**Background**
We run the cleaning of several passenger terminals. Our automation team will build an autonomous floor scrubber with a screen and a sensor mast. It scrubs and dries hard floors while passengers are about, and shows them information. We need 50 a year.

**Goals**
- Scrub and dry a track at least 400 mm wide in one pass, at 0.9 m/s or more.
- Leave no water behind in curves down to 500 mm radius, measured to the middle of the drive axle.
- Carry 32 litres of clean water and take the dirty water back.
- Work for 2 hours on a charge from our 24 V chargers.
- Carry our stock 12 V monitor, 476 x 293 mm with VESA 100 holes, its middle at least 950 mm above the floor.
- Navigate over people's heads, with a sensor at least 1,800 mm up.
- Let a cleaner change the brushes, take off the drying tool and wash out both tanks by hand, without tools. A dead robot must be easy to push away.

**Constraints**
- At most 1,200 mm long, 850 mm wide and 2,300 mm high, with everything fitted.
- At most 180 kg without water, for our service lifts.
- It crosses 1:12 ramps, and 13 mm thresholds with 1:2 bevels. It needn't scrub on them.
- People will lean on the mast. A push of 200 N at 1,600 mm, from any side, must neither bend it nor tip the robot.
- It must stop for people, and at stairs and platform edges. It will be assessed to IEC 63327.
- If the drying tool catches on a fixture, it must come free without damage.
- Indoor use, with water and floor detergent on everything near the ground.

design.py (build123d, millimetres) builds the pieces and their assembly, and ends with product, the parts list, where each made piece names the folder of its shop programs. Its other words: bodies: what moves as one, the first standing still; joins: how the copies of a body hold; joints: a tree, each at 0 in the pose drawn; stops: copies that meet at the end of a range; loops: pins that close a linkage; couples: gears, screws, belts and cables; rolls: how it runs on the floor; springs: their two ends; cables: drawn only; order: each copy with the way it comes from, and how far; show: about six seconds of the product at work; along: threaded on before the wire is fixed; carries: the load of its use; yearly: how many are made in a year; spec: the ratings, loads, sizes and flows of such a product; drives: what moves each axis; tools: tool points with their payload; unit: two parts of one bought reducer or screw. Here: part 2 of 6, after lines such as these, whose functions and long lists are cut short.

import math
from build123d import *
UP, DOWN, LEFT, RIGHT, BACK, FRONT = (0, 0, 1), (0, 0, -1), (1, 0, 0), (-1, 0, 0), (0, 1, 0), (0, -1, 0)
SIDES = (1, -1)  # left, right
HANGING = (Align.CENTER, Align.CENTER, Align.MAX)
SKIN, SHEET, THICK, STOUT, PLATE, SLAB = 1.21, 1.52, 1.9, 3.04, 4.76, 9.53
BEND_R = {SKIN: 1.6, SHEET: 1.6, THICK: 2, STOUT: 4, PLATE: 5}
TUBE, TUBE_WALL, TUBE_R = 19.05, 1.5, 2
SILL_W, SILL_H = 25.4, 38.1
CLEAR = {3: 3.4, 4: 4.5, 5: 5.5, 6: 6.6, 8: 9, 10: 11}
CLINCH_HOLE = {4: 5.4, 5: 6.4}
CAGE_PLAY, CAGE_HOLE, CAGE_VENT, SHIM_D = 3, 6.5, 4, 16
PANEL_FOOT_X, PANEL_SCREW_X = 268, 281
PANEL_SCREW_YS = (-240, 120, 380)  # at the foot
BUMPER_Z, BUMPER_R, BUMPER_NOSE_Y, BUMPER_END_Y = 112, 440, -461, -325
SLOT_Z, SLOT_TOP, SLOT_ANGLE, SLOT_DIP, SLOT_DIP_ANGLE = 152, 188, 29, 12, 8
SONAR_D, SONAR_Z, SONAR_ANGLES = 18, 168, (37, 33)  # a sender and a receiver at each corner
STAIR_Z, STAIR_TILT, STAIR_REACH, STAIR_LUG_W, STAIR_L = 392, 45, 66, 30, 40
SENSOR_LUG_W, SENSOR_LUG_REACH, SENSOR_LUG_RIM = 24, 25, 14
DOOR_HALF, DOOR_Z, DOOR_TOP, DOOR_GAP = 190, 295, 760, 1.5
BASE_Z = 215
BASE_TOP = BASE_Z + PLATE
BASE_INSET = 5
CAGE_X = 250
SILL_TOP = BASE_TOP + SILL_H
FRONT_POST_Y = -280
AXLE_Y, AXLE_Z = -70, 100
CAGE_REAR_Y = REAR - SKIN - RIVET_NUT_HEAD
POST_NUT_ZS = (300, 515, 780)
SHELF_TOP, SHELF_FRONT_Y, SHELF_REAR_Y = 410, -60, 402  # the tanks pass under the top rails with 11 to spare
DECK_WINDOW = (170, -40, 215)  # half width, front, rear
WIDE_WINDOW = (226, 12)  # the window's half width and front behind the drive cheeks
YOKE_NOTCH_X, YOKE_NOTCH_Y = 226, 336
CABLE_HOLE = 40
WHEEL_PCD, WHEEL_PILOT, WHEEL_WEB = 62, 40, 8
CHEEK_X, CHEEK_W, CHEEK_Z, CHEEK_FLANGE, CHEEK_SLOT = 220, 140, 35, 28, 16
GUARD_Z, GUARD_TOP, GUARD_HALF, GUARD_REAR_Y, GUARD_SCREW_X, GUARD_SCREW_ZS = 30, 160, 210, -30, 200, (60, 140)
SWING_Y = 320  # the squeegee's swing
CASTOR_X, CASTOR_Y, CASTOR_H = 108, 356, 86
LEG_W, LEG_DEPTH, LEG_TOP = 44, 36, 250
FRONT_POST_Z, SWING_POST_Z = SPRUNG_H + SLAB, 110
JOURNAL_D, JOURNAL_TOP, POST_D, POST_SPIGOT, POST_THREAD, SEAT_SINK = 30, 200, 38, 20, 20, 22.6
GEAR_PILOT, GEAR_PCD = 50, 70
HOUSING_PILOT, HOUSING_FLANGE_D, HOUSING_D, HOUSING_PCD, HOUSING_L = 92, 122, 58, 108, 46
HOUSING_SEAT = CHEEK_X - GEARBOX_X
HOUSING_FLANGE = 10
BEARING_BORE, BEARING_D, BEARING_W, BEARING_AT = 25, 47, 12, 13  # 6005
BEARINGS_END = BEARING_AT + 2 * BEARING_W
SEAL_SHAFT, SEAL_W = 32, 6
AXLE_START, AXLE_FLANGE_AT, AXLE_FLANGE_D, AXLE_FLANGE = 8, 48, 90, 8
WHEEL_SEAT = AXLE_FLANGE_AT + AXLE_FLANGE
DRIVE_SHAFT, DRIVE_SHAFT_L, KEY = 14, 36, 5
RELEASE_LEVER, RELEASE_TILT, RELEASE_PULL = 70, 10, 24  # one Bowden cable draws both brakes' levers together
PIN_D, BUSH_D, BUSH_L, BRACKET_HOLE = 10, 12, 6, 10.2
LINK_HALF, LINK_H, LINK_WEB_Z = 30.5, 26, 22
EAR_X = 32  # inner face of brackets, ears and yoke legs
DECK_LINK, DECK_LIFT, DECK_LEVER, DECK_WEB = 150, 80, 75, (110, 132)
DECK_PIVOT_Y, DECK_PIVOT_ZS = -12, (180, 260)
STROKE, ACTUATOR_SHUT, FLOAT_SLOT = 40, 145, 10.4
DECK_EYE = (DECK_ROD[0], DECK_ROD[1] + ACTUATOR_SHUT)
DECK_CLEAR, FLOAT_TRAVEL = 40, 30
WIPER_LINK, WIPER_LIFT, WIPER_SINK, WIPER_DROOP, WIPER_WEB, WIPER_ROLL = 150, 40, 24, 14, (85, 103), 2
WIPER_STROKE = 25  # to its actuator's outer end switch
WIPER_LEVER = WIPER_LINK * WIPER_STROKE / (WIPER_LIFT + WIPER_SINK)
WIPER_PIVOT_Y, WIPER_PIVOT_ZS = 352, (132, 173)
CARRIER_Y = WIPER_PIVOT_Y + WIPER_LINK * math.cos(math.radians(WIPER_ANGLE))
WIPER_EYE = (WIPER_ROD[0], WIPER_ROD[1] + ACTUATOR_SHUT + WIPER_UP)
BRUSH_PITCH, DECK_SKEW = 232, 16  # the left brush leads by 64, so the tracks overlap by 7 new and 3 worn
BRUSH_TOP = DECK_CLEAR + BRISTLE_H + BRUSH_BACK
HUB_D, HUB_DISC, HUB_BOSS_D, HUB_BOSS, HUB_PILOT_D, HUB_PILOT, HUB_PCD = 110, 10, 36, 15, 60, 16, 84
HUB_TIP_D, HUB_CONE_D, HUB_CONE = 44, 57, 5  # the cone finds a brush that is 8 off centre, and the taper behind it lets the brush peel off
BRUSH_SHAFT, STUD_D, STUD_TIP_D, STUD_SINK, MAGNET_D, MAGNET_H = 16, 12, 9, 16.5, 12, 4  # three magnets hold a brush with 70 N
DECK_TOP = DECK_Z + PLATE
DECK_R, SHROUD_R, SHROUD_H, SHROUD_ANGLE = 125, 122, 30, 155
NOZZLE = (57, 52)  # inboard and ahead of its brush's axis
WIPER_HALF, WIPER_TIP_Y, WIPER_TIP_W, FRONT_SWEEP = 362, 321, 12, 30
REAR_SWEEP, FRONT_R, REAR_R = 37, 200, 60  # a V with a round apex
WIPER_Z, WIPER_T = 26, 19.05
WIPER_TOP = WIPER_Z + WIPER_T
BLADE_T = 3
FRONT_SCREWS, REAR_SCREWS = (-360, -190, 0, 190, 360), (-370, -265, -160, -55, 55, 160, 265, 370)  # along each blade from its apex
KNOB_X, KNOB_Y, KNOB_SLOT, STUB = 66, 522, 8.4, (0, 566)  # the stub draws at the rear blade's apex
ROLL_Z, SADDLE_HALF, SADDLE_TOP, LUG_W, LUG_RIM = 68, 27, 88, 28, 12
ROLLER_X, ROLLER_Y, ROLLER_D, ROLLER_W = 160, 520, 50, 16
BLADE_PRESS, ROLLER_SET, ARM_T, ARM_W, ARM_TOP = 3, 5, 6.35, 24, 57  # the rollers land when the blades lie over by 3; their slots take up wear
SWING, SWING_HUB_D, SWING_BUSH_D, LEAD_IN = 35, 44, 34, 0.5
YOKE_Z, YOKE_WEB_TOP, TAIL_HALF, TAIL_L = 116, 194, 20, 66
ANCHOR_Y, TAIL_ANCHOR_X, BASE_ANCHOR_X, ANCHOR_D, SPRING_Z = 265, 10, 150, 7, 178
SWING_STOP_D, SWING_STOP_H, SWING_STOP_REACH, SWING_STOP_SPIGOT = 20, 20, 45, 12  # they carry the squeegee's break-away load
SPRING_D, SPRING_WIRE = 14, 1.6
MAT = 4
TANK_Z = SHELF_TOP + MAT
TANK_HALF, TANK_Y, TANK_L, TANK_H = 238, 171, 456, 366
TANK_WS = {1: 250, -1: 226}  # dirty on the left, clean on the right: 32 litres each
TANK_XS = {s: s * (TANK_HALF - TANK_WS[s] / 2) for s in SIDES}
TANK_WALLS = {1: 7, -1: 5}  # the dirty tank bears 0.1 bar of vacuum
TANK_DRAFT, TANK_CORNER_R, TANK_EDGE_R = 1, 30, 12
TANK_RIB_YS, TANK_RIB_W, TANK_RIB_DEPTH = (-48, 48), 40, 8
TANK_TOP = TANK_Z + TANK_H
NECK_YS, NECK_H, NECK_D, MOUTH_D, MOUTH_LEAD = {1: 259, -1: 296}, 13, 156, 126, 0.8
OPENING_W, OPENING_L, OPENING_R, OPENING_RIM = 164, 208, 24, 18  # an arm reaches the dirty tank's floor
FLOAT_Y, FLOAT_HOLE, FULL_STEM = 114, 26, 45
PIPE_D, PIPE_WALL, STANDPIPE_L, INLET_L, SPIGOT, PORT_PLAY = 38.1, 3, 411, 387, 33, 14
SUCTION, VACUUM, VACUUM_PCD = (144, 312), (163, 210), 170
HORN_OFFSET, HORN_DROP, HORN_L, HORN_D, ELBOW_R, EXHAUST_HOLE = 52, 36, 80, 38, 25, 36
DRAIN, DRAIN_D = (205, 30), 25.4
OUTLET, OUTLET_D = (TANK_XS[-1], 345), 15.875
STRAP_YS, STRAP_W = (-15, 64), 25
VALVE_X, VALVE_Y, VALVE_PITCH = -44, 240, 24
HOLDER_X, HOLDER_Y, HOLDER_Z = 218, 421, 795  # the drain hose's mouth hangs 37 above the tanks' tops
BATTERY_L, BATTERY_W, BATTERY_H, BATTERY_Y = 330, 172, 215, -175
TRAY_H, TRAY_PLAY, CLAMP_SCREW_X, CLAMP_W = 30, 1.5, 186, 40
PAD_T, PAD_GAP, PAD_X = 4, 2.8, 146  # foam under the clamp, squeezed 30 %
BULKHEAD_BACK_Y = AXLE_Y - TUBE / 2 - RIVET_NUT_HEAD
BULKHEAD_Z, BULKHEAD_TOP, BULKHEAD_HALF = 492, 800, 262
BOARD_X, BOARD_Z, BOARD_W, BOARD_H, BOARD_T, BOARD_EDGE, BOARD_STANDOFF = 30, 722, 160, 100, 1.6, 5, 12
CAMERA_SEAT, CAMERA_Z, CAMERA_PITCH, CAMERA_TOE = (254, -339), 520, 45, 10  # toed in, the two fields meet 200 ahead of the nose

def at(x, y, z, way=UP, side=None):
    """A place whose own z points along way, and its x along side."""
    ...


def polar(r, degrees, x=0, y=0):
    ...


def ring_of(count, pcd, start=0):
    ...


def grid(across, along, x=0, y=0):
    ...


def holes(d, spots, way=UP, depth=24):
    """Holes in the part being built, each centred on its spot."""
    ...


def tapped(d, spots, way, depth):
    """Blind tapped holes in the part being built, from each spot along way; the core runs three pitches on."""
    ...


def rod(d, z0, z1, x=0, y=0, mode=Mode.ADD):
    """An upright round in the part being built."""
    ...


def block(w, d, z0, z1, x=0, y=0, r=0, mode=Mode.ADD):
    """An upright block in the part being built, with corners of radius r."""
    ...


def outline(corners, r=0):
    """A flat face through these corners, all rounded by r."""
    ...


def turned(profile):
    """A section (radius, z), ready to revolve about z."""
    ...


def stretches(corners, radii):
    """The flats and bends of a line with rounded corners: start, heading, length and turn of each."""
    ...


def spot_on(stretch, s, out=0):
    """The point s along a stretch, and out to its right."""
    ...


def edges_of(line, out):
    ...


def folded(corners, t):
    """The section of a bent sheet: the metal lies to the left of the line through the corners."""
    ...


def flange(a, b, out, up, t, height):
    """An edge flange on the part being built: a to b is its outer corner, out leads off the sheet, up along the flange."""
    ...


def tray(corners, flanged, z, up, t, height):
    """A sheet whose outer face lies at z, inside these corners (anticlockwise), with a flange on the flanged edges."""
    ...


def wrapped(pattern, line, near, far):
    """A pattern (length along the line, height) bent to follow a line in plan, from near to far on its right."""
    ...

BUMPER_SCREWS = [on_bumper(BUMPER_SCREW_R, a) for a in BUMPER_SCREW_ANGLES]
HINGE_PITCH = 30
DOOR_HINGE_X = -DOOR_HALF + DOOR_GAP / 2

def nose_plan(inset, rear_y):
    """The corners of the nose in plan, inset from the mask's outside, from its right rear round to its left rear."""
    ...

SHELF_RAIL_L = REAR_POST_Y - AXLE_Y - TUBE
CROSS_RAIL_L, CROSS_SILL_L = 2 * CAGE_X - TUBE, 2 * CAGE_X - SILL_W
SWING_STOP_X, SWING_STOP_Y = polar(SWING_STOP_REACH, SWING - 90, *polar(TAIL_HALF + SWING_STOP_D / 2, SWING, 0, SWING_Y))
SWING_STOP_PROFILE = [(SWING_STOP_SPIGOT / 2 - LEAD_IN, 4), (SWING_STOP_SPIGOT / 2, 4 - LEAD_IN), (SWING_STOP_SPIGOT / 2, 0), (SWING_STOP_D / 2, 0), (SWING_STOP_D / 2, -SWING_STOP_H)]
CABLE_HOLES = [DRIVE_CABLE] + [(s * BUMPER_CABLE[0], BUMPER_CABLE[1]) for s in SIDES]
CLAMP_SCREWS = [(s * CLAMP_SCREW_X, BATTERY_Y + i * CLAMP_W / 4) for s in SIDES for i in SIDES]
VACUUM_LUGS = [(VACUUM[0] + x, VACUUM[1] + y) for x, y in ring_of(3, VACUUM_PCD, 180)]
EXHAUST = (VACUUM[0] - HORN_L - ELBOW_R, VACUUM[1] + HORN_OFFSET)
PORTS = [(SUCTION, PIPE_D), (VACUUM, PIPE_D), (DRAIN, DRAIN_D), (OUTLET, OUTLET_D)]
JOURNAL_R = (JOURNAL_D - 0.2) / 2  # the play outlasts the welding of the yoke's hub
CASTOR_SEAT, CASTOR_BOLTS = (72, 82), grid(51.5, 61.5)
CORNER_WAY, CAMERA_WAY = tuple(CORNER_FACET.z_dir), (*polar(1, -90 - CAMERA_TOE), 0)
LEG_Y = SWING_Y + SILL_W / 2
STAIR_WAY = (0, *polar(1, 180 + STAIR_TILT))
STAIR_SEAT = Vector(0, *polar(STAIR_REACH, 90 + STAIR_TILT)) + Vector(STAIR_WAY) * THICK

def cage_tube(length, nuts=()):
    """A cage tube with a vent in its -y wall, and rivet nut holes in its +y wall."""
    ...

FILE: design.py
def make_shelf_rail():
    return cage_tube(SHELF_RAIL_L)


def make_shelf_cross_rail():
    return cage_tube(CROSS_RAIL_L)


def make_base_plate():
    half, front, rear = DECK_WINDOW
    with BuildPart() as plate:
        with BuildSketch():
            add(outline(nose_plan(BASE_INSET, CAGE_REAR_Y - CAGE_PLAY), 6))
            with Locations((0, (front + rear) / 2)):
                RectangleRounded(2 * half, rear - front, 20, mode=Mode.SUBTRACT)
            with Locations((0, (WIDE_WINDOW[1] + rear) / 2)):
                RectangleRounded(2 * WIDE_WINDOW[0], rear - WIDE_WINDOW[1], 20, mode=Mode.SUBTRACT)
            with Locations((0, YOKE_NOTCH_Y + 100)):
                RectangleRounded(2 * YOKE_NOTCH_X, 200, 20, mode=Mode.SUBTRACT)
            with Locations(*[(s * CASTOR_X, LEG_Y) for s in SIDES]):
                Rectangle(LEG_W + 1, LEG_DEPTH, align=(Align.CENTER, Align.MIN), mode=Mode.SUBTRACT)  # they place the castor legs
            with Locations((0, BATTERY_Y)):
                RectangleRounded(BATTERY_L - 60, BATTERY_W - 50, 20, mode=Mode.SUBTRACT)
        extrude(amount=PLATE)
        holes(CABLE_HOLE, CABLE_HOLES)
        holes(EXHAUST_HOLE, [EXHAUST])
        holes(POST_SPIGOT + 0.3, [(0, FRONT_POST_Y), (0, SWING_Y)])
        holes(CLEAR[5], BUMPER_SCREWS + [(s * PANEL_SCREW_X, y) for s in SIDES for y in PANEL_SCREW_YS])
        holes(CLEAR[5], [(VALVE_X + s * VALVE_PITCH / 2, VALVE_Y) for s in SIDES])
        holes(5, CLAMP_SCREWS)
        holes(SWING_STOP_SPIGOT + 0.3, [(s * SWING_STOP_X, SWING_STOP_Y) for s in SIDES])
        holes(6, [(s * BASE_ANCHOR_X, ANCHOR_Y) for s in SIDES])
    return plate.part


def make_drive_cheek():
    y = CHEEK_W / 2
    with BuildPart() as cheek:
        extrude(Pos(0, 0, CHEEK_Z) * folded([(-CHEEK_FLANGE, -y), (0, -y), (0, y), (-CHEEK_FLANGE, y)], PLATE), BASE_Z - CHEEK_Z, UP)
        holes(HOUSING_PILOT + 0.4, [(0, 0, AXLE_Z)], LEFT)
        block(4 * PLATE, CHEEK_SLOT, AXLE_Z, AXLE_Z + RELEASE_LEVER + 10, mode=Mode.SUBTRACT)  # the brake's lever passes here
        holes(5, [(0, u, AXLE_Z + v) for u, v in ring_of(6, HOUSING_PCD)], LEFT)
        holes(5, [(GUARD_SCREW_X - CHEEK_X, s * y, z) for s in SIDES for z in GUARD_SCREW_ZS], BACK)
    return cheek.part


def float_slot(eye, travel):
    """The slot in which an actuator's pin rises so far from its eye."""
    (y, z), play = eye, (FLOAT_SLOT - PIN_D + PIN_PLAY) / 2
    with BuildSketch() as slot:
        SlotArc(Edge.make_line((y, z + play), (y, z + travel - play)), FLOAT_SLOT)
    return slot.sketch


def make_deck_bracket():  # drawn in y and z; the pair is drilled first and welded in on two mandrels
    edge, sill, (y, z) = DECK_WINDOW[1], AXLE_Y + SILL_W / 2, DECK_EYE
    low, top, rear = DECK_PIVOT_ZS[0] - 16, z + FLOAT_TRAVEL + 16, DECK_PIVOT_Y + 17
    with BuildPart() as bracket:
        with BuildSketch() as side:
            add(outline([(edge, low), (rear, low), (rear, BASE_Z), (y + 16, z - 20), (y + 16, top), (y - 20, top), (sill, SILL_TOP), (sill, BASE_TOP), (edge, BASE_TOP)]))
            fillet([v for v in side.vertices() if v.X > edge + 1], 10)
            add(float_slot(DECK_EYE, FLOAT_TRAVEL), mode=Mode.SUBTRACT)
        extrude(amount=PLATE / 2, both=True)
        holes(BRACKET_HOLE, [(DECK_PIVOT_Y, h) for h in DECK_PIVOT_ZS])
    return bracket.part


def post_profiles(foot_z):
    """The journal and the spigot of a post under the base plate whose foot lies at this height, each from its own end."""
    high, journal, r = BASE_Z - foot_z, JOURNAL_TOP - foot_z, POST_SPIGOT / 2
    return ([(JOURNAL_R - 0.8, 0), (JOURNAL_R, 0.8), (JOURNAL_R, journal), (POST_D / 2, journal)],
            [(r - LEAD_IN, high + 4), (r, high + 4 - LEAD_IN), (r, high), (POST_D / 2, high)])


def turned_post(foot_z):
    journal, spigot = post_profiles(foot_z)
    with BuildPart() as post:
        revolve(turned([(0, 0), *journal, *spigot[::-1], (0, spigot[0][1])]))
        tapped(10, [(0, 0, 0)], UP, POST_THREAD)
    return post.part


def make_front_castor_post():
    return turned_post(FRONT_POST_Z)


def make_swing_post():
    return turned_post(SWING_POST_Z)


def make_swing_washer():  # it carries the yoke
    with BuildPart() as washer:
        rod(SWING_HUB_D, 0, SLAB)
        with Locations(at(0, 0, 0, DOWN)):
            CounterSinkHole(CLEAR[10] / 2, SEAT_SINK / 2, counter_sink_angle=90)
    return washer.part


def make_castor_leg():  # its back is welded to the rear cross sill and the base plate's edge
    x = LEG_W / 2
    with BuildPart() as leg:
        extrude(folded([(-x, LEG_DEPTH), (-x, 0), (x, 0), (x, LEG_DEPTH)], STOUT), LEG_TOP - CASTOR_H - SLAB, UP)
    return leg.part


def make_castor_foot():
    with BuildPart() as foot:
        block(*CASTOR_SEAT, 0, SLAB, r=10)
        holes(8, CASTOR_BOLTS)
    return foot.part


def make_swing_stop():
    with BuildPart() as stop:
        revolve(turned([(0, SWING_STOP_PROFILE[0][1]), *SWING_STOP_PROFILE, (0, -SWING_STOP_H)]))
    return stop.part


def make_hinge_lug():  # drawn in x and z; it takes the open door's leverage into the post
    post, edge = TUBE / 2 - CAGE_X, -DOOR_HALF - 4
    with BuildPart() as lug:
        block(edge - post, 50, 0, PLATE, x=(edge + post) / 2)
        holes(5, [(DOOR_HINGE_X - HINGE_PITCH / 2, s * HINGE_PITCH / 2) for s in SIDES])
    return lug.part


def make_castor_seat():
    with BuildPart() as seat:
        add(make_castor_foot())
        with Locations(at(0, 0, 0, DOWN)):
            CounterSinkHole(CLEAR[10] / 2, SEAT_SINK / 2, counter_sink_angle=90)
    return seat.part


def make_shelf():
    with BuildPart() as shelf:
        block(2 * CAGE_X + 8, SHELF_REAR_Y - SHELF_FRONT_Y, 0, THICK, y=(SHELF_REAR_Y + SHELF_FRONT_Y) / 2, r=4)
        for spot, d in PORTS:
            holes(round(d + PORT_PLAY), [spot])
        holes(CLEAR[6], VACUUM_LUGS)
        for y in STRAP_YS:
            for s in SIDES:
                block(8, STRAP_W + 6, 0, THICK, s * TANK_HALF, y, 2, Mode.SUBTRACT)
    return shelf.part


def make_camera_bracket():
    x, back = CAGE_X - TUBE / 2, polar(THICK, 90 - CAMERA_TOE, *CAMERA_SEAT)
    knee = (x, back[1] + (back[0] - x) * math.tan(math.radians(CAMERA_TOE)))
    with BuildPart() as bracket:
        extrude(folded([polar(14, -CAMERA_TOE, *back), knee, (x, FRONT_POST_Y + 5)], THICK), 35, both=True)
        holes(CLEAR[3], [(*CAMERA_SEAT, s * CAMERA_PITCH / 2) for s in SIDES], CAMERA_WAY)
    return bracket.part


def make_sensor_lug():  # welded on by its long end, it carries a side sonar or a rear stair sensor
    with BuildPart() as lug:
        block(SENSOR_LUG_REACH + SENSOR_LUG_RIM, SENSOR_LUG_W, -STOUT, 0, x=(SENSOR_LUG_REACH - SENSOR_LUG_RIM) / 2)
        holes(SONAR_D, [(0, 0)])
    return lug.part


def make_stair_lug():  # drawn from its knee, on the front post's face
    with BuildPart() as lug:
        extrude(Plane.YZ * folded([(0, -30), (0, 0), polar(STAIR_REACH + STAIR_LUG_W / 2, 90 + STAIR_TILT)], THICK), STAIR_LUG_W / 2, both=True)
        holes(SONAR_D + 0.4, [STAIR_SEAT], STAIR_WAY)
    return lug.part


def make_hose_holder():  # the cuff is lifted, and the hose leaves through the gap
    with BuildPart() as holder:
        block(2 * (CAGE_X - TUBE / 2 - HOLDER_X), 41, -THICK, 0, r=3)
        holes(29, [(0, 0)])
        block(30, 25, -THICK, 0, x=-15, mode=Mode.SUBTRACT)
    return holder.part


def make_battery_tray():
    x, y = BATTERY_L / 2 + SKIN + TRAY_PLAY, BATTERY_W / 2 + SKIN + TRAY_PLAY
    with BuildPart() as pan:
        tray([(-x, -y), (x, -y), (x, y), (-x, y)], [1, 1, 1, 1], 0, UP, SKIN, TRAY_H)
    return pan.part


def make_battery_clamp():
    x, foot, top = BATTERY_L / 2 + TRAY_PLAY + 2.5, CLAMP_SCREW_X + 11, SKIN + BATTERY_H + PAD_GAP
    with BuildPart() as clamp:
        extrude(Plane.XZ * folded([(-foot, 0), (-x, 0), (-x, top), (x, top), (x, 0), (foot, 0)], SHEET), CLAMP_W / 2, both=True)
        holes(CLEAR[5], [(u, v - BATTERY_Y) for u, v in CLAMP_SCREWS])
    return clamp.part


# ---------------------------------------------------------------- Drive modules

HOUSING_TOP = HOUSING_SEAT + HOUSING_FLANGE
CLIP_GROOVE_D, CLIP_GROOVE_W = 49.5, 1.85  # DIN 472 47 x 1.75
AXLE_GROOVE_D, AXLE_GROOVE_W = 23.9, 1.3  # DIN 471 25 x 1.2
LIP_D, PILOT_DEPTH = 42, 3.5
AXLE_END, AXLE_RELIEF_D, AXLE_ACCESS_D = WHEEL_SEAT + 6, 20, 11
KEY_DEPTH = 2.3  # DIN 6885, 5 x 5
HOUSING_OUTSIDE = [(HOUSING_PILOT / 2 - 0.8, 0), (HOUSING_PILOT / 2, 0.8), (HOUSING_PILOT / 2, HOUSING_SEAT), (HOUSING_FLANGE_D / 2, HOUSING_SEAT), (HOUSING_FLANGE_D / 2, HOUSING_TOP),
                   (HOUSING_D / 2, HOUSING_TOP), (HOUSING_D / 2, HOUSING_L - 1), (HOUSING_D / 2 - 1, HOUSING_L)]
HOUSING_BORE = [(BEARING_D / 2 + 0.8, HOUSING_L), (BEARING_D / 2, HOUSING_L - 0.8), (BEARING_D / 2, BEARING_AT), (LIP_D / 2, BEARING_AT), (LIP_D / 2, PILOT_DEPTH)]
HOUSING_RECESS = [(GEAR_PILOT / 2, PILOT_DEPTH), (GEAR_PILOT / 2, 0.6), (GEAR_PILOT / 2 + 0.6, 0)]
AXLE_R = (BEARING_BORE + 0.01) / 2  # k6
AXLE_JOURNAL = [(AXLE_R - 0.8, AXLE_START), (AXLE_R, AXLE_START + 0.8), (AXLE_R, BEARINGS_END), (SEAL_SHAFT / 2 - 0.5, BEARINGS_END), (SEAL_SHAFT / 2, BEARINGS_END + 1.5),
                (SEAL_SHAFT / 2, AXLE_FLANGE_AT), (AXLE_FLANGE_D / 2, AXLE_FLANGE_AT), (AXLE_FLANGE_D / 2, WHEEL_SEAT)]
AXLE_PILOT = [(WHEEL_PILOT / 2 - 0.04, WHEEL_SEAT), (WHEEL_PILOT / 2 - 0.04, AXLE_END - 0.8), (WHEEL_PILOT / 2 - 0.84, AXLE_END)]


def groove(d0, d1, z0, z1):
    """A ring cut from the part being built."""
    revolve(turned([(d0 / 2, z0), (d1 / 2, z0), (d1 / 2, z1), (d0 / 2, z1)]), mode=Mode.SUBTRACT)


def make_bearing_housing():
    with BuildPart() as housing:
        revolve(turned(HOUSING_OUTSIDE + HOUSING_BORE + HOUSING_RECESS))
        groove(BEARING_D - 1, CLIP_GROOVE_D, BEARINGS_END, BEARINGS_END + CLIP_GROOVE_W)
        holes(CLEAR[6], ring_of(4, GEAR_PCD, 45), depth=2 * HOUSING_TOP)
        holes(CLEAR[5], ring_of(6, HOUSING_PCD, 30), depth=2 * HOUSING_TOP)
    return housing.part


def make_axle():
    bore = [(AXLE_RELIEF_D / 2, AXLE_END), (AXLE_RELIEF_D / 2, BEARINGS_END), (DRIVE_SHAFT / 2, BEARINGS_END), (DRIVE_SHAFT / 2, AXLE_START + 0.4), (DRIVE_SHAFT / 2 + 0.4, AXLE_START)]
    with BuildPart() as axle:
        revolve(turned(AXLE_JOURNAL + AXLE_PILOT + bore))
        groove(AXLE_GROOVE_D, BEARING_BORE + 1, BEARING_AT - AXLE_GROOVE_W, BEARING_AT)
        block(DRIVE_SHAFT / 2 + KEY_DEPTH, KEY, 0, BEARINGS_END, x=(DRIVE_SHAFT / 2 + KEY_DEPTH) / 2, mode=Mode.SUBTRACT)
        holes(8, [(*p, WHEEL_SEAT) for p in ring_of(4, WHEEL_PCD)])
        holes(AXLE_ACCESS_D, [(*p, WHEEL_SEAT) for p in ring_of(4, GEAR_PCD, 45)])  # the gearbox screws go in through these
    return axle.part


def make_drive_guard():
    y = AXLE_Y - CHEEK_W / 2 - SKIN
    with BuildPart() as guard:
        extrude(Plane.YZ * folded([(y, GUARD_TOP), (y, GUARD_Z), (GUARD_REAR_Y, GUARD_Z)], SKIN), GUARD_HALF, both=True)
        holes(CLEAR[5], [(s * GUARD_SCREW_X, y, z) for s in SIDES for z in GUARD_SCREW_ZS], BACK)
    return guard.part


# ---------------------------------------------------------------- Lift linkages and brush deck

PIVOT_GRIP, LIFT_GRIP = 2 * (EAR_X + PLATE) + 1, 2 * (LINK_HALF + 1) + 0.8
PIN_HEAD_D, PIN_HEAD, PIN_TIP, PIN_PLAY = 14, 3, 4, 0.08
E_CLIP_D, E_CLIP_GROOVE = 8, 1.1  # DIN 6799 8
EYE_W, SPACER_D, SPACER_BORE = 20, 16, 10.2
SPACER_X = EYE_W / 2 + 0.2
EYE_SPACER, ROD_SPACER = EAR_X - SPACER_X - 0.2, LINK_HALF - BUSH_L - SPACER_X - 0.2
BRUSH_SPOTS = [polar(s * BRUSH_PITCH / 2, -DECK_SKEW) for s in SIDES]  # from the deck's middle
NOZZLE_SPOTS = [(x - s * NOZZLE[0], y - NOZZLE[1]) for s, (x, y) in zip(SIDES, BRUSH_SPOTS)]
HUB_OUTSIDE = [(HUB_TIP_D / 2, -HUB_PILOT), (HUB_CONE_D / 2, HUB_CONE - HUB_PILOT), (HUB_PILOT_D / 2, 0), (HUB_D / 2, 0), (HUB_D / 2, HUB_DISC),
               (HUB_BOSS_D / 2, HUB_DISC), (HUB_BOSS_D / 2, HUB_DISC + HUB_BOSS - 1), (HUB_BOSS_D / 2 - 1, HUB_DISC + HUB_BOSS)]


def link(length, lever, web):
    """A channel link along y, bushed at each end and for the actuator's pin between them."""
    with BuildSketch() as leg:
        SlotArc(Edge.make_line((0, 0), (length, 0)), LINK_H)
    section = folded([(LINK_HALF, LINK_H / 2), (LINK_HALF, LINK_WEB_Z), (-LINK_HALF, LINK_WEB_Z), (-LINK_HALF, LINK_H / 2)], STOUT)
    with BuildPart() as channel:
        extrude(Plane.XZ.offset(-web[0]) * section, web[1] - web[0], BACK)
        for s in SIDES:
            extrude(Plane.YZ.offset(s * LINK_HALF) * leg.sketch, STOUT, (-s, 0, 0))
        holes(BUSH_D, [(0, 0, 0), (0, lever, 0), (0, length, 0)], LEFT, 3 * LINK_HALF)
    return channel.part


def make_deck_link():
    return link(DECK_LINK, DECK_LEVER, DECK_WEB)


def make_squeegee_link():
    return link(WIPER_LINK, WIPER_LEVER, WIPER_WEB)


def pin_profile(grip):
    r, end = (PIN_D - PIN_PLAY) / 2, grip + PIN_TIP
    return [(r - 0.7, end), (r, end - 0.7), (r, 0), (PIN_HEAD_D / 2, 0), (PIN_HEAD_D / 2, -PIN_HEAD)]


def pin(grip):
    with BuildPart() as headed:
        revolve(turned([(0, grip + PIN_TIP), *pin_profile(grip), (0, -PIN_HEAD)]))
        groove(E_CLIP_D, PIN_D + 1, grip, grip + E_CLIP_GROOVE)
    return headed.part


def make_pivot_pin():
    return pin(PIVOT_GRIP)


def make_lift_pin():
    return pin(LIFT_GRIP)


def sleeve(bore, d, length):
    with BuildPart() as tube:
        rod(d, 0, length)
        rod(bore, 0, length, mode=Mode.SUBTRACT)
    return tube.part


def make_eye_spacer():
    return sleeve(SPACER_BORE, SPACER_D, EYE_SPACER)


def make_rod_spacer():
    return sleeve(SPACER_BORE, SPACER_D, ROD_SPACER)


def make_deck_plate():
    with BuildPart() as plate:
        with BuildSketch() as plan:
            with Locations(*BRUSH_SPOTS):
                Circle(DECK_R)
            fillet(plan.vertices().sort_by_distance((0, 0, 0))[:2], 10)
        extrude(amount=PLATE)
        holes(GEAR_PILOT + 0.3, BRUSH_SPOTS)
        holes(CLEAR[6], [(x + u, y + v) for x, y in BRUSH_SPOTS for u, v in ring_of(4, GEAR_PCD, 45)])
        holes(10, NOZZLE_SPOTS)
    return plate.part


def ear(heights, foot):
    """An upright with two pivots at these heights; foot gives its corners below them."""
    top = heights[1]
    with BuildPart() as upright:
        with BuildSketch() as side:
            add(outline([*foot, (13, heights[0]), (13, top + 13), (-13, top + 13), (-13, heights[0])]))
            fillet(side.vertices().group_by(Axis.Y)[-1], 12)
        extrude(amount=PLATE / 2, both=True)
        holes(PIN_D, [(0, h) for h in heights])
    return upright.part


def make_deck_ear():
    return ear([z + DECK_LIFT / 2 - DECK_TOP for z in DECK_PIVOT_ZS], [(-22, 0), (11, 0)])


def arc_of(section, half_angle):
    """A section (radius, z) swept to both sides of +x, in the part being built."""
    revolve(Rot(0, 0, -half_angle) * turned(section), revolution_arc=2 * half_angle)


def make_brush_shroud():
    with BuildPart() as shroud:
        arc_of([(SHROUD_R - SHEET, -SHROUD_H), (SHROUD_R, -SHROUD_H), (SHROUD_R, 0), (SHROUD_R - SHEET, 0)], SHROUD_ANGLE)
    return shroud.part


def make_brush_hub():
    top, r = HUB_DISC + HUB_BOSS, BRUSH_SHAFT / 2
    with BuildPart() as hub:
        revolve(turned(HUB_OUTSIDE + [(r + 0.4, top), (r, top - 0.4), (r, -HUB_PILOT)]))
        block(r + KEY_DEPTH, KEY, -HUB_PILOT, top, x=(r + KEY_DEPTH) / 2, mode=Mode.SUBTRACT)
        with Locations(*[at(*p, 0, DOWN) for p in ring_of(3, HUB_PCD)]):
            CounterSinkHole((STUD_D + 0.5) / 2, STUD_SINK / 2, HUB_DISC, counter_sink_angle=90)
        holes(MAGNET_D + 0.5, ring_of(3, HUB_PCD, 60), depth=2 * MAGNET_H)
    return hub.part


def make_hub_washer():
    return sleeve(CLEAR[6], 28, STOUT)


# ---------------------------------------------------------------- Squeegee

def vee(tip_y, sweep, r, side):
    """A face of the squeegee in plan, toward the tip on that side; the body lies on its left."""
    return stretches([(-side * WIPER_HALF, tip_y), (0, tip_y + WIPER_HALF * math.tan(math.radians(sweep))), (side * WIPER_HALF, tip_y)], [r])


def from_apex(line, s):
    """The point so far along a V from its apex, and the way out of the body there."""
    s += line[0][2] + line[1][2] / 2
    for stretch in line:
        if s <= stretch[2]:
            spot = spot_on(stretch, s)
            return spot.X, spot.Y, tuple(spot_on(stretch, s, 1) - spot)
        s -= stretch[2]


FRONT_LINE, REAR_LINE = vee(WIPER_TIP_Y, FRONT_SWEEP, FRONT_R, 1), vee(WIPER_TIP_Y + WIPER_TIP_W, REAR_SWEEP, REAR_R, -1)
BLADE_SCREW_Z, BLADE_THREAD = WIPER_Z + WIPER_T / 2, 10
NOTCHES, NOTCH_W, NOTCH_H = range(-280, 281, 80), 6, 9
CARRIER_TOP, CARRIER_HALF = WIPER_TOP + STOUT, LINK_HALF + 1
EAR_FOOT_Z = CARRIER_TOP + (EAR_X + PLATE) * math.tan(math.radians(WIPER_ROLL))  # the ears' feet stop the roll
ROLLER_Z = ROLLER_D / 2 + BLADE_PRESS
STUB_L, STUB_WALL, STUB_HOLE = 45, 2, 34
YOKE_FRONT_Y = SWING_Y - SWING_HUB_D / 2 - PLATE
BUSH_FLANGE = 2
SWING_HUB_Z = SWING_POST_Z + BUSH_FLANGE
SWING_HUB_L = JOURNAL_TOP - BUSH_FLANGE - 0.4 - SWING_HUB_Z
BLADE_SEATS = [(x, y, BLADE_SCREW_Z, out) for line, screws in ((FRONT_LINE, FRONT_SCREWS), (REAR_LINE, REAR_SCREWS)) for x, y, out in [from_apex(line, s) for s in screws]]


def make_swing_hub():
    with BuildPart() as hub:
        add(sleeve(SWING_BUSH_D, SWING_HUB_D, SWING_HUB_L))
        chamfer(hub.edges().filter_by(GeomType.CIRCLE).filter_by(lambda e: e.radius < SWING_BUSH_D / 2 + 1), LEAD_IN)
    return hub.part


def make_yoke_cheek():  # drawn in y and z
    y, z = WIPER_EYE
    top = z + WIPER_STROKE + 14
    with BuildPart() as cheek:
        with BuildSketch() as side:
            add(outline([(YOKE_FRONT_Y, YOKE_Z), (WIPER_PIVOT_Y + 16, YOKE_Z), (WIPER_PIVOT_Y + 40, BASE_Z), (y + 14, z - 22), (y + 14, top), (y - 16, top),
                         (WIPER_PIVOT_Y + 14, YOKE_WEB_TOP), (YOKE_FRONT_Y, YOKE_WEB_TOP)]))
            fillet([v for v in side.vertices() if v.X > SWING_Y], 10)
            add(float_slot(WIPER_EYE, WIPER_STROKE), mode=Mode.SUBTRACT)
        extrude(amount=PLATE / 2, both=True)
        holes(PIN_D, [(WIPER_PIVOT_Y, h) for h in WIPER_PIVOT_ZS])
    return cheek.part

def make_yoke_web():
    with BuildPart() as web:
        block(2 * EAR_X, YOKE_WEB_TOP - YOKE_Z, 0, PLATE, y=(YOKE_WEB_TOP + YOKE_Z) / 2)
    return web.part


def make_yoke_tail():
    rear = SWING_HUB_D / 2 + 0.5
    with BuildPart() as tail:
        block(2 * TAIL_HALF, TAIL_L - rear, 0, PLATE, y=-(TAIL_L + rear) / 2, r=3)
        holes(6, [(s * TAIL_ANCHOR_X, ANCHOR_Y - SWING_Y) for s in SIDES])
    return tail.part


def make_carrier_plate():  # its lugs take the roll pin; the open slots let a snagged squeegee break away
    flat, knob, x = CARRIER_HALF - STOUT - BEND_R[STOUT], KNOB_Y - CARRIER_Y, KNOB_X + 20
    with BuildPart() as plate:
        with BuildSketch():
            add(outline([(-x, -flat), (x, -flat), (x, knob + 12), (-x, knob + 12)], 5))
            with Locations((0, flat)):
                Rectangle(LUG_W + 2 * STOUT, 20, align=(Align.CENTER, Align.MIN), mode=Mode.SUBTRACT)
            for s in SIDES:
                SlotArc(Edge.make_line((s * KNOB_X, knob), (s * KNOB_X, knob + 30)), KNOB_SLOT, mode=Mode.SUBTRACT)
        extrude(amount=STOUT)
        for s in SIDES:
            flange((-LUG_W / 2, s * CARRIER_HALF, 0), (LUG_W / 2, s * CARRIER_HALF, 0), (0, s, 0), UP, STOUT, ROLL_Z + LUG_RIM - WIPER_TOP)
        holes(PIN_D, [(0, 0, ROLL_Z - WIPER_TOP)], BACK, 3 * CARRIER_HALF)
    return plate.part


def make_roll_saddle():  # a bushed channel between the ears
    top = SADDLE_TOP - ROLL_Z
    with BuildPart() as saddle:
        extrude(Plane.YZ * folded([(SADDLE_HALF, -LUG_RIM), (SADDLE_HALF, top), (-SADDLE_HALF, top), (-SADDLE_HALF, -LUG_RIM)], STOUT), EAR_X, both=True)
        holes(BUSH_D, [(0, 0, 0)], BACK, 3 * SADDLE_HALF)
    return saddle.part


def make_carrier_ear():
    y, top = SADDLE_HALF, SADDLE_TOP - EAR_FOOT_Z
    return ear([z - WIPER_DROOP - EAR_FOOT_Z for z in WIPER_PIVOT_ZS], [(-y, top), (-y, 0), (y, 0), (y, top)])


def squeegee_blank():
    front, rear = edges_of(FRONT_LINE, 0), edges_of(REAR_LINE, 0)
    plan = Face(Wire([*front, Edge.make_line(front[-1] @ 1, rear[0] @ 0), *rear, Edge.make_line(rear[-1] @ 1, front[0] @ 0)]))
    with BuildPart() as plate:
        extrude(Pos(0, 0, WIPER_Z) * plan, WIPER_T, UP)
        holes(STUB_HOLE, [(*STUB, BLADE_SCREW_Z)])
    return plate.part


def make_squeegee_body():
    with BuildPart() as body:
        add(squeegee_blank())
        holes(8, [(s * KNOB_X, KNOB_Y, BLADE_SCREW_Z) for s in SIDES])
        for *seat, out in BLADE_SEATS:
            tapped(5, [seat], -Vector(out), BLADE_THREAD)
    return body.part


def make_roller_arm():  # drawn in y and z; it reaches over the rear blade
    heel = WIPER_TIP_Y + WIPER_TIP_W + (WIPER_HALF - ROLLER_X) * math.tan(math.radians(REAR_SWEEP)) - 5
    front, rear, low = ROLLER_Y - ARM_W / 2, ROLLER_Y + ARM_W / 2, ROLLER_Z - ROLLER_SET - 10
    with BuildPart() as arm:
        with BuildSketch() as side:
            add(outline([(heel - 36, WIPER_TOP), (heel, WIPER_TOP), (heel, WIPER_TOP + 2), (front, WIPER_TOP + 2), (front, low), (rear, low), (rear, ARM_TOP), (heel - 36, ARM_TOP)]))
            fillet(side.vertices().group_by(Axis.Y)[0] + side.vertices().group_by(Axis.Y)[-1], 8)
            with Locations((ROLLER_Y, ROLLER_Z)):
                SlotCenterToCenter(2 * ROLLER_SET, KNOB_SLOT, 90, mode=Mode.SUBTRACT)
        extrude(amount=ARM_T / 2, both=True)
    return arm.part


def make_suction_stub():
    return sleeve(PIPE_D - 2 * STUB_WALL, PIPE_D, STUB_L)


def vee_strip(line, near, far, low, screws, notches=()):
    """A strip that lies from near to far off a face of the squeegee."""
    length = sum(stretch[2] for stretch in line)
    with BuildPart() as strip:
        add(wrapped(outline([(0, low), (length, low), (length, WIPER_TOP), (0, WIPER_TOP)]), line, near, far))
        for x, y, out in [from_apex(line, s) for s in screws]:
            holes(CLEAR[5], [(x, y, BLADE_SCREW_Z)], out)
        for x, y, out in [from_apex(line, s) for s in notches]:
            with Locations(at(x, y, 0, UP, out)):
                Box(4 * BLADE_T, NOTCH_W, 2 * NOTCH_H, mode=Mode.SUBTRACT)
    return strip.part


def make_front_blade():
    return vee_strip(FRONT_LINE, 0, BLADE_T, 0, FRONT_SCREWS, NOTCHES)


def make_rear_blade():
    return vee_strip(REAR_LINE, 0, BLADE_T, 0, REAR_SCREWS)


def make_front_strap():
    return vee_strip(FRONT_LINE, BLADE_T, BLADE_T + SHEET, WIPER_Z, FRONT_SCREWS)


def make_rear_strap():
    return vee_strip(REAR_LINE, BLADE_T, BLADE_T + SHEET, WIPER_Z, REAR_SCREWS)


SPRING_ENDS = [(Vector(s * BASE_ANCHOR_X, ANCHOR_Y, SPRING_Z), Vector(s * TAIL_ANCHOR_X, ANCHOR_Y, SPRING_Z)) for s in SIDES]
SPRING_HOOK = ANCHOR_D / 2  # from an anchor's axis to the spring's end
SPRING_L = (SPRING_ENDS[0][1] - SPRING_ENDS[0][0]).length - 2 * SPRING_HOOK
SPRING_FREE, SPRING_COILS = 98, 46


def make_centring_spring():  # hooked into the grooves of two anchors; coils and hooks are drawn as their envelope
    return sleeve(SPRING_D - 2 * SPRING_WIRE, SPRING_D, SPRING_L)


# ---------------------------------------------------------------- Tanks

LID_D, LID_T, LID_SPIGOT, LID_KNOB_D, LID_KNOB = 148, 8, 9, 36, 14
LID_UNDER = [(MOUTH_D / 2 - 2, -LID_SPIGOT), (MOUTH_D / 2 - 1, 1 - LID_SPIGOT), (MOUTH_D / 2 - 1, 0), (LID_D / 2, 0), (LID_D / 2, LID_T)]
LID_OVER = [(LID_KNOB_D / 2, LID_T), (LID_KNOB_D / 2, LID_T + LID_KNOB - 1), (LID_KNOB_D / 2 - 1, LID_T + LID_KNOB)]
LID_Z = TANK_TOP + NECK_H
# The dirty tank's dome lies on a foam gasket. The vacuum draws it tight, and without vacuum only its own weight holds it.
GASKET_T, GASKET_W, GASKET_GAP, GASKET_AT = 4.76, 9, 3.3, 1.5
DOME_T, DOME_H, DOME_SKIRT, DOME_DRAFT, DOME_IN, DOME_PLAY = 3, 50, 9, 5, 3, 1
PIPE_Z = TANK_Z - SPIGOT
DRAIN_L, OUTLET_L = [SPIGOT + TANK_WALLS[s] for s in SIDES]
VENT_D = 3
# The dirty water turns over in a return bend and falls into the basket. The basket's high, closed front hides the air intake; water and air leave it at the rear.
BASKET_W, BASKET_L, BASKET_R, BASKET_H, SPLASH_H, BASKET_WALL, BASKET_SLEEVE = 140, 80, 16, 76, 114, 2.4, 44
BASKET_PLAY, BASKET_NECK = 0.55, BASKET_SLEEVE + 6
RETURN_PITCH, RETURN_D, RETURN_SOCKET = 52, 44, 18


def opening(out):
    """The dirty tank's opening in plan, moved outward by so much."""
    return outline([(i * (OPENING_W / 2 + out), j * (OPENING_L / 2 + out)) for i, j in ((-1, -1), (1, -1), (1, 1), (-1, 1))], OPENING_R + out)


def level_edges(part, z):
    """The outer edges of the flat face at this height, and those round what stands on it."""
    face = min(part.faces().filter_by(Axis.Z), key=lambda f: abs(f.center().Z - z))
    return face.outer_wire().edges(), [edge for wire in face.inner_wires() for edge in wire.edges()]


def tank_body(side, inset):
    """The moulded shape of the tank on that side, or with an inset the room inside it."""
    x, y, rib = TANK_WS[side] / 2, TANK_L / 2, TANK_RIB_W / 2
    flank = [(x, -y), *[(x - deep, at_y + dy) for at_y in TANK_RIB_YS for deep, dy in ((0, -2 * rib), (TANK_RIB_DEPTH, -rib), (TANK_RIB_DEPTH, rib), (0, 2 * rib))], (x, y)]
    plan = Face(outline(flank + [(-u, -v) for u, v in flank], TANK_CORNER_R).outer_wire().offset_2d(-inset - 0.01))
    top, neck = TANK_H - inset, opening(OPENING_RIM - inset) if side > 0 else Face(Wire.make_circle(NECK_D / 2 - inset))
    with BuildPart() as tank:
        extrude(Pos(0, 0, top) * (plan if plan.normal_at().Z < 0 else -plan), top - inset, taper=TANK_DRAFT)
        fillet(tank.edges().group_by(Axis.Z)[0] + tank.edges().group_by(Axis.Z)[-1], TANK_EDGE_R - inset)
        extrude(Pos(0, NECK_YS[side] - TANK_Y, top) * neck, NECK_H, taper=2 * TANK_DRAFT)
        fillet(level_edges(tank, top + NECK_H)[0], 8.5 - inset)
        fillet(level_edges(tank, top)[1], 4 + inset)
    return tank.part


def tank_ports(side):
    """The holes in the floor of the tank on that side: x, y and diameter."""
    return [(x - TANK_XS[side], y - TANK_Y, math.ceil(2 * d) / 2) for (x, y), d in PORTS if x * side > 0]


def tank(side):
    mouth = Pos(0, NECK_YS[side] - TANK_Y, TANK_H + NECK_H)
    with BuildPart() as shell:
        add(tank_body(side, 0))
        add(tank_body(side, TANK_WALLS[side]), mode=Mode.SUBTRACT)
        if side > 0:
            extrude(mouth * opening(0), NECK_H, DOWN, mode=Mode.SUBTRACT)
        else:
            with Locations(mouth):
                Cylinder(MOUTH_D / 2, 2 * NECK_H, mode=Mode.SUBTRACT)
                Cone(MOUTH_D / 2 - 1, MOUTH_D / 2 + MOUTH_LEAD, 1 + MOUTH_LEAD, align=HANGING, mode=Mode.SUBTRACT)  # lead-in for the lid
            holes(VENT_D, [(0, 0, TANK_H)])
        holes(FLOAT_HOLE, [(0, FLOAT_Y - TANK_Y, TANK_H)])
        for x, y, d in tank_ports(side):
            holes(d, [(x, y)])
    return shell.part


def make_dirty_tank():
    return tank(1)


def make_clean_tank():
    return tank(-1)


def make_standpipe():
    return sleeve(PIPE_D - 2 * PIPE_WALL, PIPE_D, STANDPIPE_L)


def make_inlet_pipe():
    return sleeve(PIPE_D - 2 * PIPE_WALL, PIPE_D, INLET_L)


def make_drain_stub():
    return sleeve(DRAIN_D - 2 * PIPE_WALL, DRAIN_D, DRAIN_L)


def make_outlet_stub():
    return sleeve(OUTLET_D - 2 * PIPE_WALL, OUTLET_D, OUTLET_L)


def make_tank_lid():  # it lies loose in the clean tank's mouth
    with BuildPart() as lid:
        revolve(turned([(0, -LID_SPIGOT), *LID_UNDER, *LID_OVER, (0, LID_T + LID_KNOB)]))
    return lid.part


def dome_form(t, skirt=DOME_SKIRT):
    """The room under the dome, or with a thickness its outside; the gasket's seat lies on z = 0."""
    with BuildPart() as form:
        extrude(Pos(0, 0, t) * -opening(OPENING_RIM + DOME_PLAY + t), skirt + t, taper=-DOME_DRAFT)
        extrude(Pos(0, 0, t) * opening(t - DOME_IN), DOME_H, taper=DOME_DRAFT)
        fillet(level_edges(form, DOME_H + t)[0], 12 + t)
        fillet(level_edges(form, t)[0], 4 + t)
        fillet(level_edges(form, t)[1], 7 - t)
    return form.part


def make_dome_lid():
    with BuildPart() as lid:
        add(dome_form(DOME_T))
        add(dome_form(0), mode=Mode.SUBTRACT)
    return lid.part


def make_lid_gasket():
    with BuildPart() as gasket:
        extrude(opening(GASKET_AT + GASKET_W) - opening(GASKET_AT), GASKET_T, DOWN)
    return gasket.part


def make_debris_basket():  # it hangs on the inlet pipe's end by the cone in its sleeve, and lifts out with the return bend
    r, t, x, y = PIPE_D / 2, BASKET_WALL, TANK_XS[1] - SUCTION[0], BASKET_L / 2
    bore, way, top = r + BASKET_PLAY, r - PIPE_WALL, BASKET_NECK + RETURN_SOCKET
    riser = [(bore, 0), (bore + t, 0), (bore + t, BASKET_NECK), (r, BASKET_NECK), (r, top - 1), (r - 1, top), (way, top), (way, BASKET_SLEEVE + bore - way), (bore, BASKET_SLEEVE)]
    with BuildPart() as basket:
        block(BASKET_W, BASKET_L, 0, SPLASH_H, x, r=BASKET_R)
        block(BASKET_W - 2 * t, BASKET_L - 2 * t, t, SPLASH_H, x, r=BASKET_R - t, mode=Mode.SUBTRACT)
        extrude(Plane.YZ * outline([(0, SPLASH_H), (y - BASKET_R, BASKET_H), (y, BASKET_H), (y, SPLASH_H)]), BASKET_W, both=True, mode=Mode.SUBTRACT)
        rod(2 * bore, 0, t, mode=Mode.SUBTRACT)
        revolve(turned(riser))
        with Locations((x, y, BASKET_H / 2)):
            with GridLocations(7, 0, 15, 1):
                Box(3, 4 * t, BASKET_H - 16, mode=Mode.SUBTRACT)
        holes(4, [(u - RETURN_PITCH - 10, v) for u in range(-20, 21, 10) for v in (10, 20, 30)], depth=4 * t)
    return basket.part


def make_tank_mat():
    with BuildPart() as mat:
        block(2 * TANK_HALF - 16, TANK_L - 6, 0, MAT, y=TANK_Y, r=20)
        for spot, d in PORTS:
            holes(round(d + PORT_PLAY), [spot])
        holes(16, VACUUM_LUGS)
    return mat.part


# ---------------------------------------------------------------- Electronics bay

# The safety controller's sockets, row by row from its top right.
SAFETY_SOCKETS = ["supply", "charge pilot", "stop button", "stop monitor", "reset",
                  "first contactor", "brake release", "spare 1", "torque off", "encoder signals",
                  "negative", "rear right sonar", "spare 2", "rear left sonar", "left sonar",
                  "second contactor", "right sonar", "spare 3", "rear left stair", "left encoder",
                  "rear right stair", "right stair", "left stair", "right encoder", "left brake",
                  "front right drop", "edge", "scanner", "front left drop", "right brake"]
UPPER_ROW, LOWER_ROW, SOCKET_PITCH = BOARD_Z, 579, 17
# Each unit on the bulkhead: x, the z of each copy, width, height, depth, and its terminals across and up from its middle.
UNITS = {
    "Computer": (-163, [UPPER_ROW], 170, 100, 52, [(x, y) for y in (22, -22) for x in (-60, -20, 20, 60)]),
    "Precharge resistor": (-64, [UPPER_ROW], 18, 50, 16, [(0, 16), (0, -16)]),
    "Inertial unit": (133, [UPPER_ROW], 30, 36, 18, [(0, 0)]),
    "Converter": (195, [UPPER_ROW], 74, 74, 32, [(x, y) for y in (20, -20) for x in (-20, 20)]),
    "Main fuse": (-234, [LOWER_ROW], 28, 80, 30, [(0, -26), (0, 0), (0, 26)]),
    "Logic fuses": (-197, [LOWER_ROW], 36, 90, 30, [(x, y) for y in (30, 0, -30) for x in (-9, 9)]),
    "Contactor": (-146, [LOWER_ROW + 38, LOWER_ROW - 38], 56, 44, 66, [(x, y) for y in (-11, 11) for x in (-18, 18)] + [(0, 0)]),  # studs in and out, a tab on each, and the plug for coil and mirror contact
    "Safety controller": (-68, [LOWER_ROW], 90, 108, 80, [(SOCKET_PITCH * (k % 5 - 2), SOCKET_PITCH * (2.5 - k // 5)) for k in range(len(SAFETY_SOCKETS))]),
    "Fuse block": (22, [LOWER_ROW], 80, 100, 34, [(x, y) for y in (34, 0, -34) for x in (-26, 0, 26)]),
    "Relay module": (95, [LOWER_ROW], 56, 100, 40, [(x, y) for y in (34, 0, -34) for x in (-14, 14)]),
    "Traction driver": (193, [LOWER_ROW], 130, 100, 38, [(x, y) for y in (28, -28) for x in (-45, 0, 45)]),
}
UNIT_EAR, UNIT_FOOT, TERMINAL_H = 7, 2, 8
UNIT_SCREWS = [(x, z + s * (h / 2 + UNIT_EAR)) for x, zs, w, h, d, _ in UNITS.values() for z in zs for s in SIDES]
BOARD_HOLES = grid(BOARD_W - 2 * BOARD_EDGE, BOARD_H - 2 * BOARD_EDGE) + [(0, s * (BOARD_H / 2 - BOARD_EDGE)) for s in SIDES]
BOARD_Y = BULKHEAD_BACK_Y - BOARD_STANDOFF
# The board's keyed plugs, of a series or pin count of its own for each pin-out: x, y of each one's middle.
PLUGS = {"logic supply": (-62, 42), "computer": (-44, 42), "stop monitor": (-27, 42), "amber": (-13, 42), "red": (14, 42), "clean float": (28, 42), "dirty float": (42, 42), "driver": (59, 42),
         "drive supply": (-62, -42), "deck": (-46, -42), "squeegee": (-30, -42), "valve": (-14, -42), "relays": (17, -42), "left echo": (38, -42), "right echo": (58, -42),
         "front left sonar": (68, 24), "front right sonar": (68, 8)}


def make_bulkhead():
    y, lip = BULKHEAD_BACK_Y, BULKHEAD_BACK_Y - 16
    with BuildPart() as plate:
        extrude(Plane.YZ * folded([(lip, BULKHEAD_Z), (y, BULKHEAD_Z), (y, BULKHEAD_TOP), (lip, BULKHEAD_TOP)], THICK), BULKHEAD_HALF, both=True)
        holes(CAGE_HOLE, [(s * CAGE_X, y, z) for s in SIDES for z in POST_NUT_ZS[1:]], BACK)
        holes(CLINCH_HOLE[4], [(x, y, z) for x, z in UNIT_SCREWS], BACK)
        holes(4.2, [(BOARD_X + u, y, BOARD_Z + v) for u, v in BOARD_HOLES], BACK)
    return plate.part


def make_control_board():
    with BuildPart() as board:
        block(BOARD_W, BOARD_H, 0, BOARD_T)
        holes(3.2, BOARD_HOLES)
    return board.part



GEAR_D, GEAR_WALL, SHOULDER_D, ROTOR_D, ROTOR_SHAFT, GEAR_THREAD = 88, 14, 20, 43, 12, 13
DRIVE_GEAR_L, DRIVE_MOTOR_D, DRIVE_MOTOR_L, BRAKE_L, ENCODER_L = 72, 72, 78, 32, 16
BRUSH_GEAR_L, BRUSH_MOTOR_D, BRUSH_MOTOR_L = 62, 80, 112
DRIVE_SOCKET_AT, BRAKE_SOCKET_AT, SOCKET_R = DRIVE_GEAR_L + 30, DRIVE_GEAR_L + DRIVE_MOTOR_L + 6, 43.5
DRIVE_END = DRIVE_GEAR_L + DRIVE_MOTOR_L + BRAKE_L + ENCODER_L
BRUSH_COLLAR = DECK_TOP - (BRUSH_TOP + HUB_DISC + HUB_BOSS)
BRUSH_SHAFT_L = DECK_TOP - (BRUSH_TOP - HUB_PILOT) - 1
PILLAR_L, CUSHION = 15, 5  # the vacuum motor's lugs are caught between rubber cushions on three pillars
VACUUM_Z, VACUUM_D, VACUUM_FAN, VACUUM_H, VACUUM_LUG = SHELF_TOP - THICK - PILLAR_L - CUSHION, 145, 66, 120, 3
VALVE_PORT_Z, VALVE_HALF, STRAINER_L, TEE_XS = 18, 20, 76, (16, 32)
BATTERY_POLES, POLE_H = [(-130, -50), (-60, -50), (60, -50)], 12  # plus, minus, charge
SONAR_L, CAMERA_L, ISOLATOR_STUDS = 28, 90, (-10, 10)
RELEASE_AT, RELEASE_L = DRIVE_GEAR_L + DRIVE_MOTOR_L + BRAKE_L / 2, 50
BALL_D, BALL_SEAT_D, BALL_RISE, CAGE_OFFSET, CAGE_D, CAGE_TOP = 44, 32, 30, 58, 56, 12
BALL_Z = CAGE_TOP - math.sqrt(BALL_D ** 2 - BALL_SEAT_D ** 2) / 2 - BALL_RISE
INLET_D, INLET_DEPTH, INLET_CUFF_L = 50, 14, 34
SPRUNG_PIVOT, SPRUNG_SEAT_Z, SPRUNG_NOSE, SPRUNG_HUB = (22, -72), -34, 78, 26.4
COLLET_GRIP = 0.2  # of the tap's toothed collet and O-ring
CUFF_L, CUFF_END, CUFF_WALL, CUFF_GRIP = 25, 6, 5, 0.75
FLOAT_PLUG, FLOAT_GRIP = 20, 0.4
SCANNER_H, SCANNER_PLUGS = SLOT_TOP - 2 - BUMPER_Z - STOUT, (-12, 12)


def gearbox(length):
    """A planetary gearbox's case: its face lies on z = 0 and the shaft points up."""
    with BuildPart() as case:
        rod(GEAR_D, -length, 0)
        chamfer(case.edges().filter_by(GeomType.CIRCLE), 2)
        rod(GEAR_PILOT - 0.04, 0, 3)
        rod(SHOULDER_D + 0.06, -GEAR_WALL, 3, mode=Mode.SUBTRACT)
        rod(56, -length, -GEAR_WALL, mode=Mode.SUBTRACT)
        holes(6, ring_of(4, GEAR_PCD, 45), depth=2 * GEAR_THREAD)
    return case.part


def output_shaft(length, collar, d, reach, end_thread=0):
    """The planet carrier with its keyed shaft."""
    with BuildPart() as shaft:
        rod(55, 0.2 - length, -GEAR_WALL - 0.2)
        rod(ROTOR_SHAFT + 0.2, -length, 21 - length, mode=Mode.SUBTRACT)
        rod(SHOULDER_D, -GEAR_WALL - 0.2, collar)
        rod(d - 0.02, collar, reach)
        chamfer(shaft.edges().group_by(Axis.Z)[-1], 0.6)
        block(KEY, KEY - 0.02, collar + 3, reach - 3, x=d / 2 - 0.5)
        if end_thread:
            rod(6, reach - end_thread, reach, mode=Mode.SUBTRACT)
    return shaft.part


def make_drive_motor():
    top, end = -DRIVE_GEAR_L, -DRIVE_GEAR_L - DRIVE_MOTOR_L
    with BuildPart() as motor:
        rod(DRIVE_MOTOR_D, end, top)
        block(16, 26, -DRIVE_SOCKET_AT - 13, -DRIVE_SOCKET_AT + 13, x=SOCKET_R - 10)
        with Locations(at(SOCKET_R - 2, 0, -DRIVE_SOCKET_AT, LEFT)):
            Cylinder(8, 4)  # keyed socket
        rod(ROTOR_D + 1, end + 8, top - 8, mode=Mode.SUBTRACT)
        rod(ROTOR_SHAFT + 0.06, end, top, mode=Mode.SUBTRACT)
    return motor.part


def make_brush_motor():
    top, end = -BRUSH_GEAR_L, -BRUSH_GEAR_L - BRUSH_MOTOR_L
    with BuildPart() as motor:
        rod(BRUSH_MOTOR_D, end, top)
        fillet(motor.edges().group_by(Axis.Z)[0], 6)
        rod(18, end - TERMINAL_H, end)  # keyed socket
        rod(ROTOR_D + 1, end + 8, top - 8, mode=Mode.SUBTRACT)
        rod(ROTOR_SHAFT + 0.06, end + 2, top, mode=Mode.SUBTRACT)
    return motor.part
